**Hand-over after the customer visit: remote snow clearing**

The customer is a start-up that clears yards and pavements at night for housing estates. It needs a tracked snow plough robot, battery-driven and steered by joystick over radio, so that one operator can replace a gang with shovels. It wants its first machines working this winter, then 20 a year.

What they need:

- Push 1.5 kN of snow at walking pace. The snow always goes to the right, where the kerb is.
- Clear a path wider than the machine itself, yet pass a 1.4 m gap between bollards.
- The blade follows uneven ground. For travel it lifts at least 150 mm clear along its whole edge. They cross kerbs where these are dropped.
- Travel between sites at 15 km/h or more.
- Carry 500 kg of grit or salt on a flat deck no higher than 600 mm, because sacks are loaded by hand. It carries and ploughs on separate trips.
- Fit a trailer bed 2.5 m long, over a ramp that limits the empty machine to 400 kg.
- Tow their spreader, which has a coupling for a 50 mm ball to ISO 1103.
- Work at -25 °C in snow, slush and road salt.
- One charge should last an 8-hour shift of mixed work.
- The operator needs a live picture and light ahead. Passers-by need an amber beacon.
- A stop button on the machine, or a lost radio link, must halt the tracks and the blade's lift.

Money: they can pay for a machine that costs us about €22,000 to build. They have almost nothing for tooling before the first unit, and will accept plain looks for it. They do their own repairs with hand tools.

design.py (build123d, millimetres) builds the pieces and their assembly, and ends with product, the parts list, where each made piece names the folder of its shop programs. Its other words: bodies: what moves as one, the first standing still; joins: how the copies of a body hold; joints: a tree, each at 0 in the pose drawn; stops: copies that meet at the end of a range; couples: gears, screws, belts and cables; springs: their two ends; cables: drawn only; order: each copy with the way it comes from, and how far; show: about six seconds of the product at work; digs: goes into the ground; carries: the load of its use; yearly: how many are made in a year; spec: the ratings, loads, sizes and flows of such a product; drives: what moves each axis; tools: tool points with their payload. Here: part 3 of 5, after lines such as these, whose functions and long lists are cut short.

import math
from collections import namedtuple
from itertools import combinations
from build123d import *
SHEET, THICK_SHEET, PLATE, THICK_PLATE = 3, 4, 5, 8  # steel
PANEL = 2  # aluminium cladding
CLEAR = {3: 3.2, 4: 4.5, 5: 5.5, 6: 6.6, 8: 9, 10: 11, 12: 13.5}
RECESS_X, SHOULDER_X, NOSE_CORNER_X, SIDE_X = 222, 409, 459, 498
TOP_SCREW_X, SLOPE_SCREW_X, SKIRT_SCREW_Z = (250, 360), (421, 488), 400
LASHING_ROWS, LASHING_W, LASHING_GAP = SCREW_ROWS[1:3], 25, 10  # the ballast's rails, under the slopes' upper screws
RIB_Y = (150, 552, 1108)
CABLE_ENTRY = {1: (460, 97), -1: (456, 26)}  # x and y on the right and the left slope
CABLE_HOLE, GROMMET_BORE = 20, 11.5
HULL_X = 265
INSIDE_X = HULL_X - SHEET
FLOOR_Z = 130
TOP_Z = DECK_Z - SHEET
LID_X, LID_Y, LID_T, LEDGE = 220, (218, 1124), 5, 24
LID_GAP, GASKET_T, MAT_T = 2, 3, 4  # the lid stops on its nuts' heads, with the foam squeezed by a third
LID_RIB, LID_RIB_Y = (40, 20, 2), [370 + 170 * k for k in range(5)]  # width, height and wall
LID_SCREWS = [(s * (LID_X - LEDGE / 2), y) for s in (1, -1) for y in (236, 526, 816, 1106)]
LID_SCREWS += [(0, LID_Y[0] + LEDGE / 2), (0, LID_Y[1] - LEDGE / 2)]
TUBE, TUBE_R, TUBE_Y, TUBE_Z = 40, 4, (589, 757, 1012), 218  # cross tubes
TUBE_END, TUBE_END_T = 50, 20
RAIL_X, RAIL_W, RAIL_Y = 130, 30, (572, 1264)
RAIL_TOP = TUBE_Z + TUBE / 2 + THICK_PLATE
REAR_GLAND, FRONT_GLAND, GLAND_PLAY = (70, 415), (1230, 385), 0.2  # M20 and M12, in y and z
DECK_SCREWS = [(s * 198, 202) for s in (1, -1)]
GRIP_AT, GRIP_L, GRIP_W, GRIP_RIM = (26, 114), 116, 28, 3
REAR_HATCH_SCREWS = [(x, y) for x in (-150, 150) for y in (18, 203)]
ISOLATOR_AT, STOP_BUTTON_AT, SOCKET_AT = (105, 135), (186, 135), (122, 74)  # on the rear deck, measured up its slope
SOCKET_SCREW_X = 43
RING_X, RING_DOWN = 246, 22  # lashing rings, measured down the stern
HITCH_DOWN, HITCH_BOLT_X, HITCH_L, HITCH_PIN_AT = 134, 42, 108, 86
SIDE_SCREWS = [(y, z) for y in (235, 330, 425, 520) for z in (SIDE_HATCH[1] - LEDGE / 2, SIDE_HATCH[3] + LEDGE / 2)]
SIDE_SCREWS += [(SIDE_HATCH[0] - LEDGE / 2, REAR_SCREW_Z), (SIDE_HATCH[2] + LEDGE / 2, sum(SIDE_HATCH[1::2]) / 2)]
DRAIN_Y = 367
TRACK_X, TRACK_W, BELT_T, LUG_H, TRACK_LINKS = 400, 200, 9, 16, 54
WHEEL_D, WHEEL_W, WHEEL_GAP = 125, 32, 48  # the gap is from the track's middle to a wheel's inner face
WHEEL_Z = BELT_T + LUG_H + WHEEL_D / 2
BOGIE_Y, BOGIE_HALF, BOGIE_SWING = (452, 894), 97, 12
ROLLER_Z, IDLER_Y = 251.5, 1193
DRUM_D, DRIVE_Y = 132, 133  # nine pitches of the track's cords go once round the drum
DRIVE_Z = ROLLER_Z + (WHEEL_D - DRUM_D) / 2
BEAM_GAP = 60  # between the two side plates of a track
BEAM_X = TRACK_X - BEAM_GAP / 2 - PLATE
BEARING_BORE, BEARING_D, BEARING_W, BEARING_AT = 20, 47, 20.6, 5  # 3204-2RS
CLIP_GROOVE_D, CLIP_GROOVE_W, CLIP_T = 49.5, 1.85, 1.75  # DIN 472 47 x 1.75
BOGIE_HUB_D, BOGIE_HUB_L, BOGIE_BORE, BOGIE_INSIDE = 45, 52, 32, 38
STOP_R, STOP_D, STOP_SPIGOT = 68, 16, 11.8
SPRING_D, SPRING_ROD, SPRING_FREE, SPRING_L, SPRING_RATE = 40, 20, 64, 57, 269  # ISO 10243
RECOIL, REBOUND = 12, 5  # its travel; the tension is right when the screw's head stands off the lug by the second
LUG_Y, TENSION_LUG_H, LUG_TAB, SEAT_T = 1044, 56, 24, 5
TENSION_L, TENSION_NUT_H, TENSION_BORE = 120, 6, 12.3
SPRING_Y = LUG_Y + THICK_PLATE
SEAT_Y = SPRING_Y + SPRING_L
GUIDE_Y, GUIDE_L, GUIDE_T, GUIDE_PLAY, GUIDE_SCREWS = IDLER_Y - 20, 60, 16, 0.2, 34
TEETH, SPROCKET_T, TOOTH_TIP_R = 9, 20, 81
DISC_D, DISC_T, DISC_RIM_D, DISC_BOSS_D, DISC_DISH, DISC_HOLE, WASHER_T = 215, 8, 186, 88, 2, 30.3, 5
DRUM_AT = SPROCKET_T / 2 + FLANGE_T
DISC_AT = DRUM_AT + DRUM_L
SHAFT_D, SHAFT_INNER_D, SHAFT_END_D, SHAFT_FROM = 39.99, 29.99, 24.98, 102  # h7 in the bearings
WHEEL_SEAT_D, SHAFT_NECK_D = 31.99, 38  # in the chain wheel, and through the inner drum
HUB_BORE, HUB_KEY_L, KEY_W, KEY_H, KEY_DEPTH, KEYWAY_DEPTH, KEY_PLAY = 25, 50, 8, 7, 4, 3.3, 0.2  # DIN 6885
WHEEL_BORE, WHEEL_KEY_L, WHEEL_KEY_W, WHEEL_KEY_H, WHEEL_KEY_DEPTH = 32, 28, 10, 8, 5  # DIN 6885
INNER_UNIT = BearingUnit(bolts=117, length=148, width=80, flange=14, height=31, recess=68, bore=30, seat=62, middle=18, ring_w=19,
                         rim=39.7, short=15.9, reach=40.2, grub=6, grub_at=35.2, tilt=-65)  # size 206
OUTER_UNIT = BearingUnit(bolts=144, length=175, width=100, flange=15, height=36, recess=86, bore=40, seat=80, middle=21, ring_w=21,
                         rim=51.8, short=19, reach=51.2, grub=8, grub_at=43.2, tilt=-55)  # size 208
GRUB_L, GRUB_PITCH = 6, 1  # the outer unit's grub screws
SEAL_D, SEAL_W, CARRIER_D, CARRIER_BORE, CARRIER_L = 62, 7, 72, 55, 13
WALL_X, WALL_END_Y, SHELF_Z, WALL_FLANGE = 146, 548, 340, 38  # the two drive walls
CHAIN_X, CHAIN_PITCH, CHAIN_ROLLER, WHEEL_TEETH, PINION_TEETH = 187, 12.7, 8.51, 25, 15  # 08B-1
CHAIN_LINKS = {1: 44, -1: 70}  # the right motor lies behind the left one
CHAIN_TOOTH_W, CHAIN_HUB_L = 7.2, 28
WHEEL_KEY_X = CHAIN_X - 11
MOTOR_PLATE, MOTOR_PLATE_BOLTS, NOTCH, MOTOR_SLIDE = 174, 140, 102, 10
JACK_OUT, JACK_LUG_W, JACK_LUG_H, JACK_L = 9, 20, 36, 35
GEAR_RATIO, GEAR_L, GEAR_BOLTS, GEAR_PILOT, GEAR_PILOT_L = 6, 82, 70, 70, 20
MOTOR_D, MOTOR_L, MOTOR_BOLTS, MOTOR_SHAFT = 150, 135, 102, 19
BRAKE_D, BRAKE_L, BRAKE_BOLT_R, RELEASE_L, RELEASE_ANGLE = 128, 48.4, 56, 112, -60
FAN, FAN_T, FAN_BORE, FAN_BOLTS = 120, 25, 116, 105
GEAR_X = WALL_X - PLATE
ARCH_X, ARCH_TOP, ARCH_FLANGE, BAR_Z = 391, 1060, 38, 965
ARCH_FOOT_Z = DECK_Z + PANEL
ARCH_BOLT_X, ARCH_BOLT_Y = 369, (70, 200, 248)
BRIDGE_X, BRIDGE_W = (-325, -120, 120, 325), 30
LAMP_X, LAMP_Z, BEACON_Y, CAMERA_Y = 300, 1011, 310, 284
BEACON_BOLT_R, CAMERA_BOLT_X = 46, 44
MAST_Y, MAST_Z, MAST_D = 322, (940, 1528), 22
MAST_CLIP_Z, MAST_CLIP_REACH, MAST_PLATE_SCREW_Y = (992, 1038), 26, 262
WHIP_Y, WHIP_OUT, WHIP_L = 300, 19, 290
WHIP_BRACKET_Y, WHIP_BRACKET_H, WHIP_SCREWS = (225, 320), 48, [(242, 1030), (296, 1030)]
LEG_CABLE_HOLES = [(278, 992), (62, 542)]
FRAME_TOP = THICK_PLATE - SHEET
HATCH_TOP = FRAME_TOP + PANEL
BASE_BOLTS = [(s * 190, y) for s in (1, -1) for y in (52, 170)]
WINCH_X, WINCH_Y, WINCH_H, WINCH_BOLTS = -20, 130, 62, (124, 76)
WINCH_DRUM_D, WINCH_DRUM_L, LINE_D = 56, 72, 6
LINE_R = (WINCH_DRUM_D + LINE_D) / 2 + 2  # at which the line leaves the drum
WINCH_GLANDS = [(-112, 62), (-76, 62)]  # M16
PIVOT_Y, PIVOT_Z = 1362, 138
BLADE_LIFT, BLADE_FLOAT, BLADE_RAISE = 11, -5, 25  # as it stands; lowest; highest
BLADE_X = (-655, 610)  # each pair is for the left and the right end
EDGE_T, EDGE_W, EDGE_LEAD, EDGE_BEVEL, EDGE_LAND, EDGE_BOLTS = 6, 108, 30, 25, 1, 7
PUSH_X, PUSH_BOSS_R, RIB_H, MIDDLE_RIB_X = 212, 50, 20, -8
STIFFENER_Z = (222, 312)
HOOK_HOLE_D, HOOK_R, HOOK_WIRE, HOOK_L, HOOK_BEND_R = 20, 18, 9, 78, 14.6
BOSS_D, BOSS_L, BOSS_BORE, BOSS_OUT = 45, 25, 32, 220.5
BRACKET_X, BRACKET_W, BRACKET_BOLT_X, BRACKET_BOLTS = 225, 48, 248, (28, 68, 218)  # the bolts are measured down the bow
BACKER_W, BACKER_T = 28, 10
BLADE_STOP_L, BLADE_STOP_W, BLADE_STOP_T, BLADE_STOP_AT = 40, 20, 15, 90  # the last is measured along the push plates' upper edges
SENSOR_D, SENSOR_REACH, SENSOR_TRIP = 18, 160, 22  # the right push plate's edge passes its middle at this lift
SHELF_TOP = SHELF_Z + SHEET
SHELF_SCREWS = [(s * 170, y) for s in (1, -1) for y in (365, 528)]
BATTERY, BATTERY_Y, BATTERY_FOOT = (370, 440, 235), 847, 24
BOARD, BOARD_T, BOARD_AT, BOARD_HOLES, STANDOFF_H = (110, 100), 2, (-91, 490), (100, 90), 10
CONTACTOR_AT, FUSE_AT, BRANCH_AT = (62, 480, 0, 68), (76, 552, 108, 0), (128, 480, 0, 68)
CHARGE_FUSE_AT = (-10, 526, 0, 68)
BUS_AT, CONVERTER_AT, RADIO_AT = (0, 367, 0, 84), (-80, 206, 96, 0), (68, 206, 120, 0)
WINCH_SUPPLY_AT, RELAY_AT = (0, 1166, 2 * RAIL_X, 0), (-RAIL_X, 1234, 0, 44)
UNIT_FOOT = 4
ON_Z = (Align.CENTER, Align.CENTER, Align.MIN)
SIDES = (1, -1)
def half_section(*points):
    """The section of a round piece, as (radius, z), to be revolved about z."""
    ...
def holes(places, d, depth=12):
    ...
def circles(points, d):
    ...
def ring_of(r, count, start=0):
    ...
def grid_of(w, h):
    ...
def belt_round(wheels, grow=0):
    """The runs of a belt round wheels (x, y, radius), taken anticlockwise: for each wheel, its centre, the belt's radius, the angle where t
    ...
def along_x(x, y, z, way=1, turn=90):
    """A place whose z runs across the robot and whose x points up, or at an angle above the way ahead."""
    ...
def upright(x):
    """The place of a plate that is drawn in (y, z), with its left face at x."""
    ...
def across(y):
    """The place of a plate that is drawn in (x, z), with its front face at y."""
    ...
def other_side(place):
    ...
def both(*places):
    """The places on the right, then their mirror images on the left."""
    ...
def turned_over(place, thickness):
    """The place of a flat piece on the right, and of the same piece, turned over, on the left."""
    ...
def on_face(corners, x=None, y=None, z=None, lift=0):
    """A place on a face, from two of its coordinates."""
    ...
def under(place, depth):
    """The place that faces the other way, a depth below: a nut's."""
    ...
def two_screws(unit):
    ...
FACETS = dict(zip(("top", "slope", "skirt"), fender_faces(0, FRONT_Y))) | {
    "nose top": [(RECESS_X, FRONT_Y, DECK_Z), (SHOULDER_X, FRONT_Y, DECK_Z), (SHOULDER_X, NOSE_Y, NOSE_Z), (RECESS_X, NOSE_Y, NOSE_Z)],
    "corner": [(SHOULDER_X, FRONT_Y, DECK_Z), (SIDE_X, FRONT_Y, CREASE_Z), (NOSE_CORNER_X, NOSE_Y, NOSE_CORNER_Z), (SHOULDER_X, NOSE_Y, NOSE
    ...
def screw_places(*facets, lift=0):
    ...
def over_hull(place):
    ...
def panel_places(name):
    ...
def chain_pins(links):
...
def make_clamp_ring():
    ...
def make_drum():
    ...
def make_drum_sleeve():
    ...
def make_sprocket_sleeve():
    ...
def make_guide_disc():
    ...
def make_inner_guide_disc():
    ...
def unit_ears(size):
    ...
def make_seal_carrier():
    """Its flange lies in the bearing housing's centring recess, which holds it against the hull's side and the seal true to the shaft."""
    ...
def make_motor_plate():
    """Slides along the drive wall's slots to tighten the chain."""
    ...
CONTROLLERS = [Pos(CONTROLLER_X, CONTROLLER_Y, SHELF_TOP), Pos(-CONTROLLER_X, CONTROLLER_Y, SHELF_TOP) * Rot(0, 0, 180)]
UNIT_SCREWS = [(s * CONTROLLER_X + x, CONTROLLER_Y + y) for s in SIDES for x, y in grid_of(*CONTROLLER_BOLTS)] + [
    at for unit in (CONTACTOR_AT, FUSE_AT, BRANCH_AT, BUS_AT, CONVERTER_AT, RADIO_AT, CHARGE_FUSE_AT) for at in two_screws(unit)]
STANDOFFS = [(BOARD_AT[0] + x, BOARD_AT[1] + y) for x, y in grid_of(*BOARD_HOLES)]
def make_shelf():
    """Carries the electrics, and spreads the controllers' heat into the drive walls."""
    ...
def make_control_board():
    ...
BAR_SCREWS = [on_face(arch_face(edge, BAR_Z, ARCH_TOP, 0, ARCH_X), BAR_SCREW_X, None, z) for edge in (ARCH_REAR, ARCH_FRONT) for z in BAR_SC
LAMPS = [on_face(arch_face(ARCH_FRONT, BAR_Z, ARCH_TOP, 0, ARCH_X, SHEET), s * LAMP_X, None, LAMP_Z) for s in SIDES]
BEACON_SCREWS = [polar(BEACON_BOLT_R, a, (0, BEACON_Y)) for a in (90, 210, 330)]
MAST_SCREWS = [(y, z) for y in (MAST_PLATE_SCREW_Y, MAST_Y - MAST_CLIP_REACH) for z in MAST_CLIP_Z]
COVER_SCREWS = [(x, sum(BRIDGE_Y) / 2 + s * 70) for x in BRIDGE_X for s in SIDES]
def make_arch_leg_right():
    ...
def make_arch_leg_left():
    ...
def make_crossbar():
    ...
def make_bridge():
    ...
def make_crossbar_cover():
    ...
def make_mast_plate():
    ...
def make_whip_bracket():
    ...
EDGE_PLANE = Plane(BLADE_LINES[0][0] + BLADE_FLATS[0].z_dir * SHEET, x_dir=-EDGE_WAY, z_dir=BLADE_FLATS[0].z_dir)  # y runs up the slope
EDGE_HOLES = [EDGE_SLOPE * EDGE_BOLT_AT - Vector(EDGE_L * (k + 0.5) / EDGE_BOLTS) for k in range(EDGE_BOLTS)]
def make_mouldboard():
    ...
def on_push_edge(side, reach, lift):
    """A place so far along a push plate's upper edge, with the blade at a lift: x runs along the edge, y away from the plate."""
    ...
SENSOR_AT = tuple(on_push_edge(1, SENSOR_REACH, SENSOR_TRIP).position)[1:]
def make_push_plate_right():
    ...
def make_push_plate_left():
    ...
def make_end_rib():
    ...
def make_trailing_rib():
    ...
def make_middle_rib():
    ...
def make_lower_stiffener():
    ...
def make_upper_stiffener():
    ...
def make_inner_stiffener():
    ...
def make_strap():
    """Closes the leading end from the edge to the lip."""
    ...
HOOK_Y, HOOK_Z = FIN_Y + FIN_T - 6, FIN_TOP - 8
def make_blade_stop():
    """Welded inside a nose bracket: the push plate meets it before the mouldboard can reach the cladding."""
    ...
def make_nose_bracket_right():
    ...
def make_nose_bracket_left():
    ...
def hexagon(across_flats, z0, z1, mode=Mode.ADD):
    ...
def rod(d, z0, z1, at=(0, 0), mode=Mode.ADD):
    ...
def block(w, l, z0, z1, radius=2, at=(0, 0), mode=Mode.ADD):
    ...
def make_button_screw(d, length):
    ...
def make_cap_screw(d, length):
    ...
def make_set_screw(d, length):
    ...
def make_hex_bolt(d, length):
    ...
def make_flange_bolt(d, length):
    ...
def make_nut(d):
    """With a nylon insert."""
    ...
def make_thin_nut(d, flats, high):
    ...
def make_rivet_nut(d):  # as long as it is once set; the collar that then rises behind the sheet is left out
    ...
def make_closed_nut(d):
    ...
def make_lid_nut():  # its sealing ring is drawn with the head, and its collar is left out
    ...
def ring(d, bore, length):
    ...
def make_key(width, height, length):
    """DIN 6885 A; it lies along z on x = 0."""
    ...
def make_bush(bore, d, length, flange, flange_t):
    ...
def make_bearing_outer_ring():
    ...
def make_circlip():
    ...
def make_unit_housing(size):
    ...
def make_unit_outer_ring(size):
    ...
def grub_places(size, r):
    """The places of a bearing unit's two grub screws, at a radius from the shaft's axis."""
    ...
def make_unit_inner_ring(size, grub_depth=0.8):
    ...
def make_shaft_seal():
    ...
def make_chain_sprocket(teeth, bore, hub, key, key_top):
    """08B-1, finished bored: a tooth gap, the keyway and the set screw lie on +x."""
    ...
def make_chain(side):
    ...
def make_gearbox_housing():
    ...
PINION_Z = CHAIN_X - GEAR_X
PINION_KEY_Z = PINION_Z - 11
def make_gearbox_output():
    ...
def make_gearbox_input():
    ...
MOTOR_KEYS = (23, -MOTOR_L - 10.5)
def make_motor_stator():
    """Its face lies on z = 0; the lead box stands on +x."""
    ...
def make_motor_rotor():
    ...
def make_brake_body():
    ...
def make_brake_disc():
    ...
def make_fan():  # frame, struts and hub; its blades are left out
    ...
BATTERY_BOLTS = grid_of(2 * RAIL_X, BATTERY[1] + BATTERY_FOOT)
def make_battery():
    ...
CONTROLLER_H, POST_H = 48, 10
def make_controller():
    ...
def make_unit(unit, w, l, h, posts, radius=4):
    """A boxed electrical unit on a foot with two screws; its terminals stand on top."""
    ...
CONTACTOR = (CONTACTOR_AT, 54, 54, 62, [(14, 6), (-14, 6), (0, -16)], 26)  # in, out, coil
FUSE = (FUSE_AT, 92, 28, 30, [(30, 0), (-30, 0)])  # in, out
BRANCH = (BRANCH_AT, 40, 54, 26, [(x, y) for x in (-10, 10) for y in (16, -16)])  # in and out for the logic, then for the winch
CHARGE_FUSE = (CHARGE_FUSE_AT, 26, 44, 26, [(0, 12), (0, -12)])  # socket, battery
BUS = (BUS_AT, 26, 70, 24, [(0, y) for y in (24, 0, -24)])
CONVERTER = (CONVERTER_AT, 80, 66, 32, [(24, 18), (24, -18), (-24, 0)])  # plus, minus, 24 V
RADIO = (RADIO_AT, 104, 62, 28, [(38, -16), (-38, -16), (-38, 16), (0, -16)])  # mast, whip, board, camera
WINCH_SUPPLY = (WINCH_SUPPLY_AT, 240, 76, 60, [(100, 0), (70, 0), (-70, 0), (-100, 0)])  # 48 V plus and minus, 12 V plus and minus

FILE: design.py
RELAY = (RELAY_AT, 100, 30, 46, [(40 - 16 * k, 0) for k in range(6)])  # 12 V plus and minus, two to the winch, commands, lift enable


def make_standoff():
    with BuildPart() as standoff:
        hexagon(5.5, 0, STANDOFF_H)
        rod(3, -6, 0)
        rod(3, STANDOFF_H - 6, STANDOFF_H, mode=Mode.SUBTRACT)
    return standoff.part


BARREL_L, CONTACTS_L = 22, 30


def make_stop_button():
    with BuildPart() as body:
        revolve(half_section((0, -BARREL_L), (11, -BARREL_L), (11, 0), (14.75, 0), (14.75, 11), (10.05, 11), (10.05, 1), (0, 1)), Axis.Z)
    return body.part


def make_stop_head():
    with BuildPart() as head:
        revolve(half_section((0, 6), (10, 6), (10, 20), (20, 20), (20, 32), (16, 37), (0, 39)), Axis.Z)
    return head.part


ISOLATOR_L, ISOLATOR_POSTS = 42, [(14, 0), (-14, 0)]  # in, out


def make_isolator():
    """It hangs under the panel, and its threaded barrel stands through it."""
    with BuildPart() as body:
        block(52, 44, -PANEL - ISOLATOR_L, -PANEL, 10)
        rod(22, -PANEL, 8)
        for at in ISOLATOR_POSTS:
            rod(16, -PANEL - ISOLATOR_L - POST_H, -PANEL - ISOLATOR_L, at)
        rod(16.1, -8, 8, mode=Mode.SUBTRACT)
    return body.part


def make_isolator_key():
    with BuildPart() as key:
        rod(16, -8, 12)
        with BuildSketch(Plane.XZ.offset(-2)):
            with Locations((0, 21)):
                RectangleRounded(20, 22, 7)
        extrude(amount=4)
    return key.part


def make_contact_block():
    with BuildPart() as contacts:
        block(28, 38, -BARREL_L - CONTACTS_L, 8 - BARREL_L)
        rod(22, -BARREL_L, 0, mode=Mode.SUBTRACT)
    return contacts.part


def make_charging_socket():
    with BuildPart() as socket:
        block(100, 36, 0, UNIT_FOOT, 4)
        block(74, 34, UNIT_FOOT, 14, 3)  # its sprung lid
        block(60, 26, -36, 0, 3)
        holes([(s * SOCKET_SCREW_X, 0) for s in SIDES], CLEAR[4], UNIT_FOOT)
    return socket.part


def make_grommet(wall):
    r, lip, bore = CABLE_HOLE / 2, CABLE_HOLE / 2 + 2.5, GROMMET_BORE / 2
    with BuildPart() as grommet:
        revolve(half_section((bore, -2), (lip, -2), (lip, 0), (r, 0), (r, wall), (lip, wall), (lip, wall + 2), (bore, wall + 2)), Axis.Z)
    return grommet.part


def make_drain_bung():
    with BuildPart() as bung:
        add(make_grommet(SHEET))
        rod(GROMMET_BORE + 1, -2, 1)
    return bung.part


GLANDS = {12: (15, 21, 18, 5), 16: (19, 23, 22, 5), 20: (25, 27, 26, 6)}  # x 1.5: spanner, height, and the lock nut's spanner and height
GLAND_THREAD_L, GLAND_HEXAGON = 9, 6


def make_gland(d, cable_d):
    """Drawn tight, with its sealing ring, and its insert shut on the cable."""
    flats, high = GLANDS[d][:2]
    with BuildPart() as gland:
        rod(0.85 * flats, 0, high)
        chamfer(gland.edges().group_by(Axis.Z)[-1], 1.5)
        rod(d, -GLAND_THREAD_L, 0)
        hexagon(flats, 0, GLAND_HEXAGON)
        hexagon(flats, high / 2, high - 4)
        Hole(cable_d / 2)
    return gland.part


def make_gland_nut(d):
    return make_thin_nut(d, *GLANDS[d][2:])


def make_breather():
    with BuildPart() as vent:
        rod(12, -GLAND_THREAD_L, 0)
        hexagon(GLANDS[12][2], 0, GLAND_HEXAGON)
        rod(7, -GLAND_THREAD_L, 2, mode=Mode.SUBTRACT)
    return vent.part


def make_deck_grip():
    with BuildPart() as grip:
        block(GRIP_L, GRIP_W, 0, 1.5, 5)
        block(GRIP_L - 2 * GRIP_RIM, GRIP_W - 2 * GRIP_RIM, -14, 0, 3)
        block(GRIP_L - 3 * GRIP_RIM, GRIP_W - 3 * GRIP_RIM, -12.5, 1.5, mode=Mode.SUBTRACT)
    return grip.part


def make_lashing_ring():
    with BuildPart() as eye:
        rod(10, -17, 0)
        rod(21, 0, 24)
        with Locations((0, -13, 20)):
            Torus(19, 4.5)
    return eye.part


def make_lamp():
    with BuildPart() as lamp:
        revolve(half_section((4, -14), (8, -14), (8, 0), (36, 0), (44, 8), (44, 40), (41, 43), (36, 43), (36, 34), (0, 34), (0, -4), (4, -4)), Axis.Z)
    return lamp.part


def make_lamp_lens():
    with BuildPart() as lens:
        revolve(half_section((0, 34), (36, 34), (36, 43), (31, 43), (24, 38), (0, 38)), Axis.Z)
        with Locations((0, 0, 30)):
            Sphere(21, arc_size1=15, align=(Align.CENTER, Align.CENTER, Align.NONE))
    return lens.part


BEACON_FOOT, BEACON_BASE = 5, 22


def make_beacon_base():
    with BuildPart() as base:
        rod(112, 0, BEACON_FOOT)
        rod(82, BEACON_FOOT, 12)
        rod(104, 12, BEACON_BASE)
        holes(ring_of(BEACON_BOLT_R, 3, 90), CLEAR[4], BEACON_FOOT)
        with Locations(*[(*at, BEACON_FOOT) for at in ring_of(BEACON_BOLT_R, 3, 90)]):
            Cylinder(5, 30, align=ON_Z, mode=Mode.SUBTRACT)
    return base.part


def make_beacon_lens():
    ribs = [point for z in range(40, 76, 9) for point in ((48, z), (46.5, z + 2), (46.5, z + 7))]
    with BuildPart() as lens:
        revolve(half_section((44, BEACON_BASE), (52, BEACON_BASE), (52, 34), *ribs, (47, 78), (42, 84), (0, 84), (0, 81), (41, 81), (44, 76)), Axis.Z)
    return lens.part


def make_camera_base():
    with BuildPart() as base:
        revolve(half_section((0, 0), (54, 0), (54, 12), (49, 26), (38, 34), (0, 34)), Axis.Z)
        with Locations(*[(s * CAMERA_BOLT_X, 0, 34) for s in SIDES]):
            CounterBoreHole(CLEAR[4] / 2, 4.2, 34 - UNIT_FOOT)
    return base.part


def make_camera_dome():
    with BuildPart() as dome:
        with Locations((0, 0, 24)):
            Sphere(36)
        split(bisect_by=Plane.XY.offset(34))
    return dome.part


def make_mast():
    length, r = MAST_Z[1] - MAST_Z[0], MAST_D / 2
    with BuildPart() as mast:
        revolve(half_section((0, 0), (5, 0), (5, 12), (9, 12), (9, 34), (r, 34), (r, 130), (r - 1, 130), (r - 1, length - 18),
                             (r + 0.5, length - 18), (r + 0.5, length), (0, length)), Axis.Z)
    return mast.part


MAST_OUT = MAST_D / 2 + 1.5


def make_mast_clip():
    """A P-clip: its screw stands at the origin, and the mast runs along x."""
    with BuildPart() as clip:
        with BuildSketch(Plane.YZ):
            with Locations((-MAST_CLIP_REACH, MAST_OUT)):
                Circle(MAST_OUT)
            with Locations((8 - (MAST_CLIP_REACH + 8) / 2, 1)):
                Rectangle(MAST_CLIP_REACH + 8, 2)
            circles([(-MAST_CLIP_REACH, MAST_OUT)], MAST_D)
        extrude(amount=7.5, both=True)
        Hole(CLEAR[5] / 2, 3)
    return clip.part


def make_whip():
    with BuildPart() as whip:
        revolve(half_section((0, -15), (4, -15), (4, 0), (7, 0), (7, 10), (5, 12), (5, 80), (2.2, 88), (2, WHIP_L - 12), (3.5, WHIP_L - 10),
                             (3.5, WHIP_L), (0, WHIP_L)), Axis.Z)
    return whip.part


WINCH_POSTS = [(-186, 44, WINCH_H - 16), (-186, -44, WINCH_H + 6)]


def make_winch_body():
    """Motor and planetary gearbox on the left, clutch on the right, on two feet; the drum turns between them."""
    half = WINCH_DRUM_L / 2 + 0.5
    axis = lambda x: Plane.YZ.offset(x).shift_origin((x, 0, WINCH_H))
    with BuildPart() as winch:
        for x in (half, -half - 38):
            with BuildSketch(Plane.YZ.offset(x)):
                with Locations((0, WINCH_H / 2)):
                    Rectangle(96, WINCH_H)
                with Locations((0, WINCH_H)):
                    Circle(50)
            extrude(amount=38)
        for x, d, length in ((-198, 72, 124), (-202, 60, 4), (-92, 84, 18), (half + 38, 64, 10), (half + 48, 34, 18)):
            with BuildSketch(axis(x)):
                Circle(d / 2)
            extrude(amount=length)
        with BuildSketch(axis(-207)):  # the heads of the motor's through bolts
            with PolarLocations(23, 2, 60):
                RegularPolygon(5, 6, major_radius=False)
        extrude(amount=5)
        with BuildSketch(axis(-half)):  # tie rods
            with Locations((-40, 24), (-41, -44), (41, -44)):
                Circle(4)
        extrude(amount=2 * half)
        with Locations(*[Pos(x, y / 2, z) * Rot(-math.copysign(90, y), 0, 0) for x, y, z in WINCH_POSTS]):
            Cylinder(9, 28, align=ON_Z)
        holes([along_x(0, 0, WINCH_H)], 20.1, half + 20)
        holes(grid_of(*WINCH_BOLTS), 8, 16)
    return winch.part


def make_winch_drum():
    """With its line wound on."""
    half, r = WINCH_DRUM_L / 2, WINCH_DRUM_D / 2
    turns = [point for k in range(11) for point in ((r, LINE_D * k - 33), (r + 2, LINE_D * k - 31), (r + 2, LINE_D * k - 29))]
    with BuildPart() as drum:
        revolve(half_section((0, -half - 20), (10, -half - 20), (10, -half), (41, -half), (41, 3 - half), *turns, (r, half - 3), (41, half - 3),
                             (41, half), (10, half), (10, half + 20), (0, half + 20)), Axis.Z)
    return drum.part


HOOK_EYE_R, HOOK_TIP, LATCH_AT, LATCH_W, LATCH_T = 11, 22, 48, 8, 0.8


def make_hook():
    """Its bend lies about the origin; the shank runs to -x."""
    r = HOOK_BEND_R
    with BuildPart() as hook:
        with BuildLine() as path:
            Line((-HOOK_L + HOOK_EYE_R, r), (0, r))
            ThreePointArc((0, r), (r, 0), (0, -r))
            Line((0, -r), (-HOOK_TIP, -r))
        with BuildSketch(Plane.YZ.offset(-HOOK_L + HOOK_EYE_R)):
            with Locations((r, 0)):
                Circle(HOOK_WIRE / 2)
        sweep(path=path.line)
        with Locations(Pos(-HOOK_L, r) * Rot(90, 0, 0)):
            Torus(HOOK_EYE_R, HOOK_WIRE / 2 + 0.5)
    return hook.part


def make_hook_latch():
    """A spring leaf from the shank to the inside of the tip: it keeps the hook in the fin while the line is slack."""
    inside = HOOK_BEND_R - HOOK_WIRE / 2
    line = [(-LATCH_AT - 8, inside - LATCH_T), (-LATCH_AT, inside - LATCH_T), (-HOOK_TIP, -inside), (3 - HOOK_TIP, -inside)]
    with BuildPart() as latch:
        with BuildSketch():
            Polygon(*line, *[(x, y + LATCH_T) for x, y in line[::-1]], align=None)
        extrude(amount=LATCH_W / 2, both=True)
    return latch.part


SENSOR_L, SENSOR_NUT_H, SENSOR_OUT = 42, 4, 5


def make_limit_switch():
    """Its sensing face lies on z = 0."""
    with BuildPart() as switch:
        rod(SENSOR_D, 0, SENSOR_L)
        rod(9, SENSOR_L, SENSOR_L + 6)
    return switch.part


# ---------------------------------------------------------------- where each piece stands

HERE = [Location()]
BOGIES = [(s * TRACK_X, y) for s in SIDES for y in BOGIE_Y]
WHEEL_AXLES = [(x, y + e * BOGIE_HALF, WHEEL_Z) for x, y in BOGIES for e in (-1, 1)]
ROLLER_AXLES = [(x, y, ROLLER_Z) for x, y in BOGIES]
IDLER_AXLES = [(s * TRACK_X, IDLER_Y, ROLLER_Z) for s in SIDES]


def pairs(axles, reach):
    """Two places on each axle, so far from its middle and facing away from it."""
    return [along_x(x + w * reach, y, z, w) for x, y, z in axles for w in SIDES]


def on_shaft(x, way=1, turn=90):
    """A place on the right drive shaft and its twin on the left."""
    return both(along_x(x, DRIVE_Y, DRIVE_Z, way, turn))


def on_each(places, points, z=0):
    return [place * Pos(*at, z) for place in places for at in points]


def lifted(places, z):
    return on_each(places, [(0, 0)], z)


def set_screws(sprockets, top):
    return [place * Pos(top, 0, CHAIN_HUB_L / 2) * Rot(0, 90, 0) for place in sprockets]


ROAD_WHEELS, ROLLERS = pairs(WHEEL_AXLES, WHEEL_GAP), pairs(ROLLER_AXLES + IDLER_AXLES, WHEEL_GAP)
WHEELS = ROAD_WHEELS + ROLLERS
INNER_UNITS, OUTER_UNITS = on_shaft(WALL_X, -1, INNER_UNIT.tilt), on_shaft(INSIDE_X, -1, OUTER_UNIT.tilt)
GEARBOXES = [along_x(s * GEAR_X, MOTOR_Y[s], DRIVE_Z, s) for s in SIDES]
OUTPUTS = [along_x(s * GEAR_X, MOTOR_Y[s], DRIVE_Z, s, chain_pins(CHAIN_LINKS[s])[1]) for s in SIDES]
PINIONS = [under(place, -PINION_Z) for place in OUTPUTS]
MOTORS = lifted(GEARBOXES, -GEAR_L)
BRAKES = [under(place, MOTOR_L) for place in MOTORS]
SHELF, BATTERY_AT = Pos(0, 0, SHELF_TOP), Pos(0, BATTERY_Y, RAIL_TOP)
CONTROL_BOARD = SHELF * Pos(*BOARD_AT, STANDOFF_H)
ISOLATOR, STOP_BUTTON, SOCKET = on_each([REAR_DECK], [ISOLATOR_AT, STOP_BUTTON_AT, SOCKET_AT], PANEL)
HITCH = STERN * Pos(0, -HITCH_DOWN)
HITCH_BOLTS, RINGS = on_each([HITCH], [(s * HITCH_BOLT_X, 0) for s in SIDES]), on_each([STERN], [(s * RING_X, -RING_DOWN) for s in SIDES])
ARCH_BOLTS = both(*[Pos(ARCH_BOLT_X, y, ARCH_FOOT_Z + SHEET) for y in ARCH_BOLT_Y])
BEACON, CAMERA = Pos(0, BEACON_Y, ARCH_TOP), under(Pos(0, CAMERA_Y, BAR_Z), PANEL)
MAST, WHIP = Pos(ARCH_X + SHEET + MAST_OUT, MAST_Y, MAST_Z[0]), Pos(-ARCH_X - WHIP_OUT, WHIP_Y, ARCH_TOP)
SLOPE_GROMMETS = [on_face(FACETS["slope"], *CABLE_ENTRY[1]), other_side(on_face(FACETS["slope"], *CABLE_ENTRY[-1]))]
EDGE = BLADE * Location(EDGE_PLANE)
EDGE_SCREWS = [EDGE * Pos(at) for at in EDGE_HOLES]
SENSOR = along_x(BRACKET_X - SENSOR_OUT, *SENSOR_AT)
REAR_GLANDS, FRONT_GLANDS = both(along_x(HULL_X, *REAR_GLAND)), both(along_x(HULL_X, *FRONT_GLAND))
SIDE_NUTS = both(*[along_x(HULL_X, *at) for at in SIDE_SCREWS])
FANS = [along_x(s * (WALL_X + THICK_SHEET), MOTOR_Y[-s], DRIVE_Z, s) for s in SIDES]
GUIDE_BARS = [Pos(0, GUIDE_Y, z) * upright(s * TRACK_X) for s in SIDES for z in GUIDE_Z]
WINCH_DRUM = WINCH * along_x(0, 0, WINCH_H)
HOOK_AT = (BLADE * Pos(0, HOOK_Y, HOOK_Z)).position
LINE_ANGLE = belt_round([(HOOK_AT.Y, HOOK_AT.Z, HOOK_BEND_R), (*tuple(WINCH_DRUM.position)[1:], LINE_R)])[1][2] - 90
HOOK = along_x(*HOOK_AT, 1, LINE_ANGLE)


def on_tensioner(y, way):
    """A place on each tension screw's axis, with its z forward (1) or backward (-1)."""
    return [Pos(x, y, z) * Rot(-90 * way, 0, 0) for x, _, z in IDLER_AXLES]


def on_shelf(unit, z=SHELF_TOP):
    return Pos(*unit[:2], z)


PLACES = {
    "Hull side": [upright(INSIDE_X), upright(-HULL_X)],
    "Cross tube": [along_x(0, y, TUBE_Z) for y in TUBE_Y],
    "Tube end": both(*[along_x(BEAM_X - TUBE_END_T, y, TUBE_Z) for y in TUBE_Y]),
    "Battery rail": [Pos(s * RAIL_X, 0, RAIL_TOP - THICK_PLATE) for s in SIDES],
    "Bracket backer": on_each([BOW], [(s * BRACKET_BOLT_X, 0) for s in SIDES], -SHEET - BACKER_T),
    "Fender end": turned_over(across(SHEET), SHEET),
    "Fender rib": [place for y in RIB_Y for place in turned_over(across(y), SHEET)],
    "Cheek": [upright(RECESS_X), upright(-RECESS_X - SHEET)],
    "Jack lug": [turned_over(Pos(WALL_X + THICK_SHEET, 0, DRIVE_Z) * across(MOTOR_Y[s] - NOTCH / 2 - THICK_SHEET), THICK_PLATE)[s < 0] for s in SIDES],
    "Jack screw": [Pos(s * (WALL_X + THICK_SHEET + JACK_OUT), MOTOR_Y[s] - GEAR_PILOT / 2 - JACK_L, DRIVE_Z) * Rot(90, 0, 0) for s in SIDES],
    "Chain cover": [upright(HULL_X + LID_GAP), upright(-HULL_X - LID_GAP - SHEET)],
    "Chain cover gasket": [upright(HULL_X), upright(-HULL_X - GASKET_T)],
    "Chain cover nut": SIDE_NUTS,
    "Chain cover screw": lifted(SIDE_NUTS, LID_GAP + SHEET),
    "Fan": FANS,
    "Fan screw": on_each(FANS, grid_of(FAN_BOLTS, FAN_BOLTS), FAN_T),
    "Deck screw": on_each([FRONT_DECK], DECK_SCREWS, HATCH_TOP),
    "Lid rib": [along_x(0, y, TOP_Z + LID_GAP - LID_RIB[1] / 2, 1, 0) for y in LID_RIB_Y],
    "Panel screw": both(*screw_places(*FACETS, lift=PANEL)),
    "Lashing rail": both(on_face(FACETS["slope"], SLOPE_SCREW_X[0], sum(LASHING_ROWS) / 2, lift=PANEL)),
    "Lid screw": on_each(HERE, LID_SCREWS, TOP_Z + LID_GAP + LID_T),
    "Lid nut": on_each(HERE, LID_SCREWS, TOP_Z),
    "Hatch screw": on_each([REAR_DECK], REAR_HATCH_SCREWS, PANEL),
    "Socket screw": on_each([SOCKET], [(s * SOCKET_SCREW_X, 0) for s in SIDES], UNIT_FOOT),
    "Hitch bolt": lifted(HITCH_BOLTS, THICK_PLATE),
    "Lashing ring": RINGS,
    "Stern nut": [under(place, SHEET + THICK_SHEET) for place in HITCH_BOLTS] + [under(place, SHEET) for place in RINGS],
    "Side plate": [upright(s * TRACK_X + x) for s in SIDES for x in (BEAM_GAP / 2, -BEAM_GAP / 2 - PLATE)],
    "Beam spacer": both(*[along_x(TRACK_X, y, TUBE_Z) for y in TUBE_Y]),
    "Beam bolt": both(*[along_x(TRACK_X + BEAM_GAP / 2 + PLATE, y, TUBE_Z) for y in TUBE_Y]),
    "Stop pin": [along_x(x, y, ROLLER_Z - STOP_R) for x, y in BOGIES],
    "Pivot sleeve": [along_x(x - BEAM_GAP / 2, y, z) for x, y, z in ROLLER_AXLES],
    "Roller axle": [along_x(*at) for at in ROLLER_AXLES],
    "Collar": pairs(ROLLER_AXLES, BEAM_GAP / 2 + PLATE),
    "Bogie plate": [Pos(0, y, z) * upright(x + dx) for x, y, z in ROLLER_AXLES for dx in (BOGIE_INSIDE / 2, -BOGIE_INSIDE / 2 - PLATE)],
    "Bogie hub": [along_x(x - BOGIE_HUB_L / 2, y, z) for x, y, z in ROLLER_AXLES],
    "Bogie bush": pairs(ROLLER_AXLES, BOGIE_HUB_L / 2),
    "Wheel axle": [along_x(*at) for at in WHEEL_AXLES + IDLER_AXLES],
    "Wheel hub": ROAD_WHEELS,
    "Tyre": ROAD_WHEELS,
    "Roller": ROLLERS,
    "Wheel bearing outer ring": lifted(WHEELS, BEARING_AT),
    "Wheel bearing inner ring": lifted(WHEELS, BEARING_AT),
    "Circlip": lifted(WHEELS, BEARING_AT - CLIP_T),
    "Axle bolt": lifted(WHEELS, BEARING_AT + BEARING_W),
    "Idler block": [Pos(0, y, z) * upright(x) for x, y, z in IDLER_AXLES],
    "Guide bar": GUIDE_BARS,
    "Guide screw": pairs([tuple(place.position) for place in on_each(GUIDE_BARS, GUIDE_HOLES)], BEAM_GAP / 2 + PLATE),
    "Tension lug": [Pos(x, 0, z) * across(SPRING_Y) for x, _, z in IDLER_AXLES],
    "Tension screw": on_tensioner(LUG_Y - REBOUND, -1),
    "Recoil spring": on_tensioner(SPRING_Y, 1),
    "Spring guide": on_tensioner(SPRING_Y + RECOIL, 1),
    "Spring seat": on_tensioner(SEAT_Y, 1),
    "Tension nut": on_tensioner(SEAT_Y + SEAT_T, 1),
    "Track": [upright(s * TRACK_X) for s in SIDES],
    "Drive shaft": on_shaft(SHAFT_FROM),
    "Drive hub": on_shaft(TRACK_X),
    "Hub key": on_each(on_shaft(TRACK_X), [(SHAFT_END_D / 2 - KEY_DEPTH, 0)]),
    "Track sprocket": on_shaft(TRACK_X - SPROCKET_T / 2),
    "Clamp ring": on_shaft(TRACK_X + SPROCKET_T / 2),
    "Drum": on_shaft(TRACK_X + DRUM_AT) + on_shaft(TRACK_X - DRUM_AT, -1, 120),
    "Guide disc": on_shaft(TRACK_X + DISC_AT),
    "Inner guide disc": on_shaft(TRACK_X - DISC_AT, -1, 120),
    "Sprocket sleeve": on_each(on_shaft(TRACK_X), OUTER_BOLTS, -SPROCKET_T / 2),
    "Drum sleeve": [place for outer, inner in zip(on_shaft(TRACK_X), on_shaft(TRACK_X, -1))
                    for place in on_each([outer], OUTER_BOLTS, DRUM_AT) + on_each([inner], INNER_BOLTS, DRUM_AT)],
    "Outer drum screw": on_each(on_shaft(TRACK_X), OUTER_BOLTS, DISC_AT + DISC_T),
    "Inner drum screw": on_each(on_shaft(TRACK_X, -1), INNER_BOLTS, DISC_AT + DISC_T),
    "Hub washer": on_shaft(TRACK_X + DISC_AT + DISC_T),
    "Hub bolt": on_shaft(TRACK_X + DISC_AT + DISC_T + WASHER_T),
    "Seal carrier": on_shaft(INSIDE_X),
    "Shaft seal": on_shaft(INSIDE_X + CARRIER_L - SEAL_W),
    "Bearing unit housing": INNER_UNITS,
    "Bearing unit outer ring": INNER_UNITS,
    "Bearing unit inner ring": INNER_UNITS,
    "Outer bearing unit housing": OUTER_UNITS,
    "Outer bearing unit outer ring": OUTER_UNITS,
    "Outer bearing unit inner ring": OUTER_UNITS,
    "Outer bearing unit grub screw": [place * grub for place in OUTER_UNITS for grub in grub_places(OUTER_UNIT, SHAFT_D / 2 + GRUB_L)],
    "Outer unit bolt": on_each(on_shaft(HULL_X, 1, OUTER_UNIT.tilt), unit_ears(OUTER_UNIT)),
    "Inner unit bolt": on_each(on_shaft(WALL_X + THICK_SHEET, 1, INNER_UNIT.tilt), unit_ears(INNER_UNIT)),
    "Chain wheel": on_shaft(CHAIN_X, -1),
    "Chain wheel key": on_each(on_shaft(WHEEL_KEY_X), [(WHEEL_SEAT_D / 2 - WHEEL_KEY_DEPTH, 0)]),
    "Chain wheel set screw": set_screws(on_shaft(CHAIN_X, -1), WHEEL_SEAT_D / 2 - WHEEL_KEY_DEPTH + WHEEL_KEY_H + 12),
    "Pinion": PINIONS,
    "Pinion key": on_each(OUTPUTS, [(6.5, 0)], PINION_KEY_Z),
    "Pinion set screw": set_screws(PINIONS, 22.5),
    "Motor plate": GEARBOXES,
    "Motor plate bolt": on_each(GEARBOXES, grid_of(MOTOR_PLATE_BOLTS, MOTOR_PLATE_BOLTS), PLATE + THICK_SHEET),
    "Motor plate nut": on_each(GEARBOXES, grid_of(MOTOR_PLATE_BOLTS, MOTOR_PLATE_BOLTS), PLATE),
    "Gearbox housing": GEARBOXES,
    "Gearbox output": OUTPUTS,
    "Gearbox input": GEARBOXES,
    "Gearbox screw": on_each(GEARBOXES, grid_of(GEAR_BOLTS, GEAR_BOLTS), PLATE),
    "Motor stator": MOTORS,
    "Motor rotor": MOTORS,
    "Motor key": [place * Pos(MOTOR_SHAFT / 2 - 3.5, 0, z) for place in MOTORS for z in MOTOR_KEYS],
    "Motor screw": on_each(MOTORS, grid_of(MOTOR_BOLTS, MOTOR_BOLTS), 12),
    "Brake body": BRAKES,
    "Brake disc": BRAKES,
    "Brake screw": on_each(BRAKES, ring_of(BRAKE_BOLT_R, 3, 60), BRAKE_L),
    "Shelf screw": on_each([SHELF], SHELF_SCREWS),
    "Motor controller": CONTROLLERS,
    "Unit screw": on_each([SHELF], UNIT_SCREWS, UNIT_FOOT),
    "Rail screw": on_each(HERE, two_screws(WINCH_SUPPLY_AT) + two_screws(RELAY_AT), RAIL_TOP + UNIT_FOOT),
    "Standoff": on_each([SHELF], STANDOFFS),
    "Board screw": on_each([SHELF], STANDOFFS, STANDOFF_H + BOARD_T),
    "Battery bolt": on_each([BATTERY_AT], BATTERY_BOLTS, UNIT_FOOT),
    "Switch nut": [ISOLATOR, under(STOP_BUTTON, PANEL)],
    "Aerial gland": REAR_GLANDS[:1],
    "Harness gland": REAR_GLANDS[1:],
    "Sensor gland": FRONT_GLANDS[:1],
    "Breather": FRONT_GLANDS[1:],
    "Winch gland": on_each([FRONT_DECK], WINCH_GLANDS, HATCH_TOP),
    "Rear gland nut": [under(place, SHEET) for place in REAR_GLANDS],

    "Front gland nut": [under(place, SHEET) for place in FRONT_GLANDS],
    "Winch gland nut": [under(place, PANEL) for place in on_each([FRONT_DECK], WINCH_GLANDS, HATCH_TOP)],
    "Sensor nut": [SENSOR * Pos(0, 0, SENSOR_OUT + PLATE), under(SENSOR, -SENSOR_OUT)],
    "Leg grommet": [along_x(SHEET - ARCH_X, *at, -1) for at in LEG_CABLE_HOLES],
    "Slope grommet": SLOPE_GROMMETS,
    "Arch bolt": ARCH_BOLTS,
    "Arch nut": [under(place, 2 * SHEET + PANEL) for place in ARCH_BOLTS],
    "Crossbar screw": both(*BAR_SCREWS),
    "Bridge": [Pos(x, 0, BAR_Z) for x in BRIDGE_X],
    "Cover screw": [under(Pos(*at, BAR_Z), PANEL) for at in COVER_SCREWS],
    "Lamp": LAMPS,
    "Lamp lens": LAMPS,
    "Lamp nut": [under(place, SHEET) for place in LAMPS],
    "Beacon screw": on_each(HERE, BEACON_SCREWS, ARCH_TOP + BEACON_FOOT),
    "Camera screw": on_each([CAMERA], [(s * CAMERA_BOLT_X, 0) for s in SIDES], UNIT_FOOT),
    "Mast clip": [along_x(ARCH_X + SHEET, *at) for at in MAST_SCREWS[2:]],
    "Aerial screw": [along_x(ARCH_X + SHEET + 2 * (k > 1), *at) for k, at in enumerate(MAST_SCREWS)]
        + [along_x(-ARCH_X - PANEL, *at, -1) for at in WHIP_SCREWS],
    "Bracket bolt": on_each([BOW], [(s * BRACKET_BOLT_X, down) for s in SIDES for down in BRACKET_BOLTS], PLATE),
    "Blade stop": [on_push_edge(s, BLADE_STOP_AT, BLADE_RAISE) * Pos(0, 0, x) for s, x in zip(SIDES, (BRACKET_X - BLADE_STOP_T, -BRACKET_X))],
    "Pivot boss": [BLADE * place for place in pairs([(0, 0, 0)], BOSS_OUT - BOSS_L)],
    "Pivot bush": [BLADE * place for place in pairs([(0, 0, 0)], BOSS_OUT)],
    "Pivot pin": pairs([(0, PIVOT_Y, PIVOT_Z)], BRACKET_X),
    "Pivot bolt": pairs([(0, PIVOT_Y, PIVOT_Z)], BRACKET_X + PLATE),
    "Edge screw": lifted(EDGE_SCREWS, EDGE_T),
    "Edge nut": [under(place, SHEET) for place in EDGE_SCREWS],
    "Base bolt": on_each([FRONT_DECK], BASE_BOLTS, HATCH_TOP + THICK_SHEET),
    "Winch bolt": [under(place, THICK_SHEET) for place in on_each([WINCH], grid_of(*WINCH_BOLTS))],
} | {f"{name.capitalize()} panel": panel_places(name) for name in FACETS if name != "slope"}
# The rivet nuts lie under their screws, by the thickness of what these hold
PLACES |= {f"{name} insert": lifted(PLACES[f"{name} screw"], -held) for name, held in (
    ("Panel", PANEL), ("Hatch", PANEL), ("Socket", UNIT_FOOT), ("Shelf", SHEET), ("Unit", UNIT_FOOT),
    ("Crossbar", SHEET), ("Cover", PANEL), ("Beacon", BEACON_FOOT), ("Camera", UNIT_FOOT))}
PANEL_NUTS = PLACES["Panel insert"]  # those that reach into the hull are closed ones
PLACES |= {name: [place for place in PANEL_NUTS if over_hull(place) == closed] for name, closed in (("Panel insert", False), ("Deck insert", True))}
PLACES["Aerial insert"] = [along_x(ARCH_X, *at) for at in MAST_SCREWS] + [along_x(-ARCH_X, *at, -1) for at in WHIP_SCREWS]
# Four of the panels' screws hold the lashing rails too, and stand higher by their thickness
RAIL_FEET = [place.position for place in on_each(PLACES["Lashing rail"], [(0, y - sum(LASHING_ROWS) / 2) for y in LASHING_ROWS])]
PLACES["Panel screw"] = [place * Pos(0, 0, SHEET * any((place.position - foot).length < 1 for foot in RAIL_FEET))
                         for place in PLACES["Panel screw"]]


def placed(name, piece):
    return [place * piece for place in PLACES[name]]


if __name__ == "__main__":
    button_m4, button_m5, button_m6 = make_button_screw(4, 12), make_button_screw(5, 16), make_button_screw(6, 16)
    insert_m4, insert_m5, insert_m6 = make_rivet_nut(4), make_rivet_nut(5), make_rivet_nut(6)
    bolt_m8, bolt_m12, cap_m5 = make_flange_bolt(8, 16), make_flange_bolt(12, 25), make_cap_screw(5, 16)
    nut_m8, nut_m10, lid_nut, closed_m4 = make_nut(8), make_nut(10), make_lid_nut(), make_closed_nut(4)
    assembly = Compound(children=[
        make_hull_tub(),  # Hull tub-1
        make_hull_top(),  # Hull top-1
        *placed("Hull side", make_hull_side()),  # Hull side
        *placed("Cross tube", make_cross_tube()),  # Cross tube
        *placed("Tube end", make_tube_end()),  # Tube end
        *placed("Battery rail", make_battery_rail()),  # Battery rail
        make_drive_wall_right(),  # Drive wall right-1
        make_drive_wall_left(),  # Drive wall left-1
        *placed("Jack lug", make_jack_lug()),  # Jack lug
        *placed("Bracket backer", make_bracket_backer()),  # Bracket backer
        FRONT_DECK * Pos(0, 0, -SHEET) * make_winch_frame(),  # Winch frame-1
        make_fender_right(),  # Fender right-1
        make_fender_left(),  # Fender left-1
        make_fender_nose_right(),  # Fender nose right-1
        make_fender_nose_left(),  # Fender nose left-1
        *placed("Fender end", make_fender_end()),  # Fender end
        *placed("Fender rib", make_fender_rib()),  # Fender rib
        *placed("Cheek", make_cheek()),  # Cheek
        Pos(0, DRAIN_Y, FLOOR_Z) * make_drain_bung(),  # Drain bung-1
        *placed("Chain cover nut", lid_nut),  # Chain cover nut
        *placed("Chain cover gasket", make_chain_cover_gasket()),  # Chain cover gasket
        *placed("Chain cover", make_chain_cover()),  # Chain cover
        *placed("Chain cover screw", button_m6),  # Chain cover screw
        *placed("Top panel", make_top_panel()),  # Top panel
        panel_places("slope")[0] * make_slope_panel_right(),  # Slope panel right-1
        panel_places("slope")[1] * make_slope_panel_left(),  # Slope panel left-1
        *placed("Skirt panel", make_skirt_panel()),  # Skirt panel
        *placed("Nose top panel", make_nose_top_panel()),  # Nose top panel
        *placed("Corner panel", make_corner_panel()),  # Corner panel
        *placed("Nose skirt panel", make_nose_skirt_panel()),  # Nose skirt panel
        *placed("Nose front panel", make_nose_front_panel()),  # Nose front panel
        *placed("Rear cap panel", make_rear_cap_panel()),  # Rear cap panel
        *placed("Rear skirt panel", make_rear_skirt_panel()),  # Rear skirt panel
        *placed("Panel screw", button_m6),  # Panel screw
        *placed("Lashing rail", make_lashing_rail()),  # Lashing rail
        BOW * make_bow_panel(),  # Bow panel-1
        FRONT_DECK * Pos(0, 0, FRAME_TOP) * make_front_deck_panel(),  # Front deck panel-1
        *placed("Deck screw", make_button_screw(4, 8)),  # Deck screw
        FRONT_DECK * Pos(*GRIP_AT, HATCH_TOP) * make_deck_grip(),  # Deck grip-1
        REAR_DECK * make_rear_deck_panel(),  # Rear deck panel-1
        *placed("Hatch screw", button_m4),  # Hatch screw
        Pos(0, 0, TOP_Z) * make_lid_gasket(),  # Lid gasket-1
        Pos(0, 0, TOP_Z + LID_GAP) * make_deck_lid(),  # Deck lid-1
        *placed("Lid rib", make_lid_rib()),  # Lid rib
        Pos(0, 0, TOP_Z + LID_GAP + LID_T) * make_deck_mat(),  # Deck mat-1
        *placed("Lid screw", make_button_screw(6, 20)),  # Lid screw
        *placed("Lid nut", lid_nut),  # Lid nut
        HITCH * Pos(0, 0, -SHEET) * make_hitch_angle(),  # Hitch angle-1
        HITCH * make_hitch_plate(),  # Hitch plate-1
        HITCH * Pos(0, 0, THICK_PLATE) * make_hitch_tube(),  # Hitch tube-1
        HITCH * Pos(0, TUBE / 2, THICK_PLATE + HITCH_PIN_AT) * Rot(-90, 0, 0) * make_hitch_pin(),  # Hitch pin-1
        *placed("Hitch bolt", make_flange_bolt(10, 30)),  # Hitch bolt
        *placed("Lashing ring", make_lashing_ring()),  # Lashing ring
        *placed("Stern nut", nut_m10),  # Stern nut
        *placed("Side plate", make_side_plate()),  # Side plate
        *placed("Beam spacer", make_beam_spacer()),  # Beam spacer
        *placed("Beam bolt", make_flange_bolt(16, 100)),  # Beam bolt
        *placed("Stop pin", make_stop_pin()),  # Stop pin
        *placed("Pivot sleeve", make_pivot_sleeve()),  # Pivot sleeve
        *placed("Roller axle", make_roller_axle()),  # Roller axle
        *placed("Collar", make_collar()),  # Collar
        *placed("Bogie plate", make_bogie_plate()),  # Bogie plate
        *placed("Bogie hub", make_bogie_hub()),  # Bogie hub
        *placed("Bogie bush", make_bush(25, BOGIE_BORE, 20, 39, 3.5)),  # Bogie bush
        *placed("Wheel axle", make_wheel_axle()),  # Wheel axle
        *placed("Wheel hub", make_wheel_hub()),  # Wheel hub
        *placed("Tyre", make_tyre()),  # Tyre
        *placed("Roller", make_roller()),  # Roller
        *placed("Wheel bearing outer ring", make_bearing_outer_ring()),  # Wheel bearing outer ring
        *placed("Wheel bearing inner ring", ring(28.6, BEARING_BORE, BEARING_W)),  # Wheel bearing inner ring
        *placed("Circlip", make_circlip()),  # Circlip
        *placed("Axle bolt", bolt_m12),  # Axle bolt
        *placed("Idler block", make_idler_block()),  # Idler block
        *placed("Guide bar", make_guide_bar()),  # Guide bar
        *placed("Guide screw", make_button_screw(8, 25)),  # Guide screw
        *placed("Tension lug", make_tension_lug()),  # Tension lug
        *placed("Tension screw", make_hex_bolt(12, TENSION_L)),  # Tension screw
        *placed("Tension nut", make_thin_nut(12, 18, TENSION_NUT_H)),  # Tension nut
        *placed("Recoil spring", ring(SPRING_D - 1, SPRING_ROD + 1, SPRING_L)),  # Recoil spring
        *placed("Spring seat", make_spring_seat()),  # Spring seat
        *placed("Spring guide", make_spring_guide()),  # Spring guide
        *placed("Track", make_track()),  # Track
        *placed("Drive shaft", make_drive_shaft()),  # Drive shaft
        *placed("Drive hub", make_drive_hub()),  # Drive hub
        *placed("Hub key", make_key(KEY_W, KEY_H, HUB_KEY_L)),  # Hub key
        *placed("Track sprocket", make_track_sprocket()),  # Track sprocket
        *placed("Clamp ring", make_clamp_ring()),  # Clamp ring
        *placed("Drum", make_drum()),  # Drum
        *placed("Drum sleeve", make_drum_sleeve()),  # Drum sleeve
        *placed("Sprocket sleeve", make_sprocket_sleeve()),  # Sprocket sleeve
        *placed("Guide disc", make_guide_disc()),  # Guide disc
        *placed("Inner guide disc", make_inner_guide_disc()),  # Inner guide disc
        *placed("Outer drum screw", make_cap_screw(8, 130)),  # Outer drum screw
        *placed("Inner drum screw", make_cap_screw(8, 100)),  # Inner drum screw
        *placed("Hub washer", ring(35, 13, WASHER_T)),  # Hub washer
        *placed("Hub bolt", bolt_m12),  # Hub bolt
        *placed("Seal carrier", make_seal_carrier()),  # Seal carrier
        *placed("Shaft seal", make_shaft_seal()),  # Shaft seal
        *placed("Bearing unit housing", make_unit_housing(INNER_UNIT)),  # Bearing unit housing
        *placed("Bearing unit outer ring", make_unit_outer_ring(INNER_UNIT)),  # Bearing unit outer ring
        *placed("Bearing unit inner ring", make_unit_inner_ring(INNER_UNIT)),  # Bearing unit inner ring
        *placed("Outer bearing unit housing", make_unit_housing(OUTER_UNIT)),  # Outer bearing unit housing
        *placed("Outer bearing unit outer ring", make_unit_outer_ring(OUTER_UNIT)),  # Outer bearing unit outer ring
        *placed("Outer bearing unit inner ring", make_unit_inner_ring(OUTER_UNIT, GRUB_L + 1)),  # Outer bearing unit inner ring
        *placed("Outer bearing unit grub screw", make_set_screw(OUTER_UNIT.grub, GRUB_L)),  # Outer bearing unit grub screw
        *placed("Outer unit bolt", make_flange_bolt(12, 20)),  # Outer unit bolt
        *placed("Inner unit bolt", make_cap_screw(12, 20)),  # Inner unit bolt
        *placed("Chain wheel", make_chain_sprocket(WHEEL_TEETH, WHEEL_BORE, 60, WHEEL_KEY_W, WHEEL_BORE / 2 + KEYWAY_DEPTH)),  # Chain wheel
        *placed("Chain wheel key", make_key(WHEEL_KEY_W, WHEEL_KEY_H, WHEEL_KEY_L)),  # Chain wheel key
        *placed("Chain wheel set screw", make_set_screw(6, 12)),  # Chain wheel set screw
        *placed("Pinion", make_chain_sprocket(PINION_TEETH, 20, 45, 6, 12.8)),  # Pinion
        *placed("Pinion key", make_key(6, 6, 25)),  # Pinion key
        *placed("Pinion set screw", make_set_screw(6, 10)),  # Pinion set screw
        Pos(0, DRIVE_Y, DRIVE_Z) * upright(CHAIN_X) * make_chain(1),  # Right chain-1
        Pos(0, DRIVE_Y, DRIVE_Z) * upright(-CHAIN_X) * make_chain(-1),  # Left chain-1
        *placed("Motor plate", make_motor_plate()),  # Motor plate
        *placed("Motor plate bolt", make_flange_bolt(10, 25)),  # Motor plate bolt
        *placed("Motor plate nut", make_rivet_nut(10)),  # Motor plate nut
        *placed("Jack screw", make_cap_screw(8, JACK_L)),  # Jack screw
        *placed("Gearbox housing", make_gearbox_housing()),  # Gearbox housing
        *placed("Gearbox output", make_gearbox_output()),  # Gearbox output
        *placed("Gearbox input", make_gearbox_input()),  # Gearbox input
        *placed("Gearbox screw", make_cap_screw(8, 20)),  # Gearbox screw
        *placed("Motor stator", make_motor_stator()),  # Motor stator
        *placed("Motor rotor", make_motor_rotor()),  # Motor rotor
        *placed("Motor key", make_key(6, 6, 20)),  # Motor key
        *placed("Motor screw", make_cap_screw(8, 25)),  # Motor screw
        *placed("Brake body", make_brake_body()),  # Brake body
        *placed("Brake disc", make_brake_disc()),  # Brake disc
        *placed("Brake screw", make_cap_screw(6, 60)),  # Brake screw
        *placed("Fan", make_fan()),  # Fan
        *placed("Fan screw", make_button_screw(4, 30)),  # Fan screw
        Pos(0, 0, SHELF_Z) * make_shelf(),  # Shelf-1
        *placed("Shelf screw", button_m6),  # Shelf screw
        *placed("Motor controller", make_controller()),  # Motor controller
        on_shelf(CONTACTOR_AT) * make_unit(*CONTACTOR),  # Contactor-1
        on_shelf(FUSE_AT) * make_unit(*FUSE),  # Main fuse-1
        on_shelf(BRANCH_AT) * make_unit(*BRANCH),  # Branch fuses-1
        on_shelf(CHARGE_FUSE_AT) * make_unit(*CHARGE_FUSE),  # Charge fuse-1
        on_shelf(BUS_AT) * make_unit(*BUS),  # Minus bar-1
        on_shelf(CONVERTER_AT) * make_unit(*CONVERTER),  # Logic converter-1
        on_shelf(RADIO_AT) * make_unit(*RADIO),  # Radio-1
        *placed("Unit screw", cap_m5),  # Unit screw
        on_shelf(WINCH_SUPPLY_AT, RAIL_TOP) * make_unit(*WINCH_SUPPLY),  # Winch converter-1
        on_shelf(RELAY_AT, RAIL_TOP) * make_unit(*RELAY),  # Winch relay-1
        *placed("Rail screw", make_cap_screw(5, 12)),  # Rail screw
        *placed("Standoff", make_standoff()),  # Standoff
        CONTROL_BOARD * make_control_board(),  # Control board-1
        *placed("Board screw", make_cap_screw(3, 6)),  # Board screw
        BATTERY_AT * make_battery(),  # Battery-1
        *placed("Battery bolt", bolt_m8),  # Battery bolt
        ISOLATOR * make_isolator(),  # Isolator-1
        ISOLATOR * make_isolator_key(),  # Isolator key-1
        STOP_BUTTON * make_stop_button(),  # Stop button-1
        STOP_BUTTON * make_stop_head(),  # Stop head-1
        *placed("Switch nut", ring(29, 22, 6)),  # Switch nut
        STOP_BUTTON * make_contact_block(),  # Contact block-1
        SOCKET * make_charging_socket(),  # Charging socket-1
        *placed("Socket screw", button_m4),  # Socket screw
        *placed("Aerial gland", make_gland(20, 8)),  # Aerial gland
        *placed("Harness gland", make_gland(20, GROMMET_BORE)),  # Harness gland
        *placed("Sensor gland", make_gland(12, 4)),  # Sensor gland
        *placed("Winch gland", make_gland(16, 8)),  # Winch gland
        *placed("Breather", make_breather()),  # Breather
        *placed("Rear gland nut", make_gland_nut(20)),  # Rear gland nut
        *placed("Front gland nut", make_gland_nut(12)),  # Front gland nut
        *placed("Winch gland nut", make_gland_nut(16)),  # Winch gland nut
        *placed("Leg grommet", make_grommet(SHEET)),  # Leg grommet
        *placed("Slope grommet", make_grommet(PANEL)),  # Slope grommet
        make_arch_leg_right(),  # Arch leg right-1
        make_arch_leg_left(),  # Arch leg left-1
        *placed("Arch bolt", make_flange_bolt(8, 20)),  # Arch bolt
        *placed("Arch nut", nut_m8),  # Arch nut
        make_crossbar(),  # Crossbar-1
        *placed("Crossbar screw", button_m6),  # Crossbar screw
        *placed("Bridge", make_bridge()),  # Bridge
        Pos(0, 0, BAR_Z - PANEL) * make_crossbar_cover(),  # Crossbar cover-1
        *placed("Cover screw", make_button_screw(5, 12)),  # Cover screw
        *placed("Lamp", make_lamp()),  # Lamp
        *placed("Lamp lens", make_lamp_lens()),  # Lamp lens
        *placed("Lamp nut", make_thin_nut(16, 24, 8)),  # Lamp nut
        BEACON * make_beacon_base(),  # Beacon base-1
        BEACON * make_beacon_lens(),  # Beacon lens-1
        *placed("Beacon screw", make_button_screw(4, 16)),  # Beacon screw
        CAMERA * make_camera_base(),  # Camera base-1
        CAMERA * make_camera_dome(),  # Camera dome-1
        *placed("Camera screw", button_m4),  # Camera screw
        upright(ARCH_X) * make_mast_plate(),  # Mast plate-1
        *placed("Mast clip", make_mast_clip()),  # Mast clip
        MAST * make_mast(),  # Mast-1
        make_whip_bracket(),  # Whip bracket-1
        WHIP * make_whip(),  # Whip-1
        under(WHIP, PANEL) * nut_m8,  # Whip nut-1
        *placed("Aerial screw", button_m5),  # Aerial screw
        make_nose_bracket_right(),  # Nose bracket right-1
        make_nose_bracket_left(),  # Nose bracket left-1
        *placed("Blade stop", make_blade_stop()),  # Blade stop
        *placed("Bracket bolt", make_flange_bolt(10, 20)),  # Bracket bolt
        SENSOR * make_limit_switch(),  # Limit switch-1
        *placed("Sensor nut", make_thin_nut(SENSOR_D, 24, SENSOR_NUT_H)),  # Sensor nut
        BLADE * make_mouldboard(),  # Mouldboard-1
        BLADE * upright(PUSH_X) * make_push_plate_right(),  # Push plate right-1
        BLADE * upright(-PUSH_X - PLATE) * make_push_plate_left(),  # Push plate left-1
        BLADE * upright(BLADE_X[0]) * make_end_rib(),  # End rib-1
        BLADE * upright(MIDDLE_RIB_X) * make_middle_rib(),  # Middle rib-1
        BLADE * upright(BLADE_X[1] - THICK_SHEET) * make_trailing_rib(),  # Trailing rib-1
        BLADE * Pos(0, 0, STIFFENER_Z[0]) * make_lower_stiffener(),  # Lower stiffener-1
        BLADE * Pos(0, 0, STIFFENER_Z[1]) * make_upper_stiffener(),  # Upper stiffener-1
        BLADE * Pos(0, 0, STIFFENER_Z[1]) * make_inner_stiffener(),  # Inner stiffener-1
        BLADE * upright(BLADE_X[0] - PLATE) * make_strap(),  # Strap-1
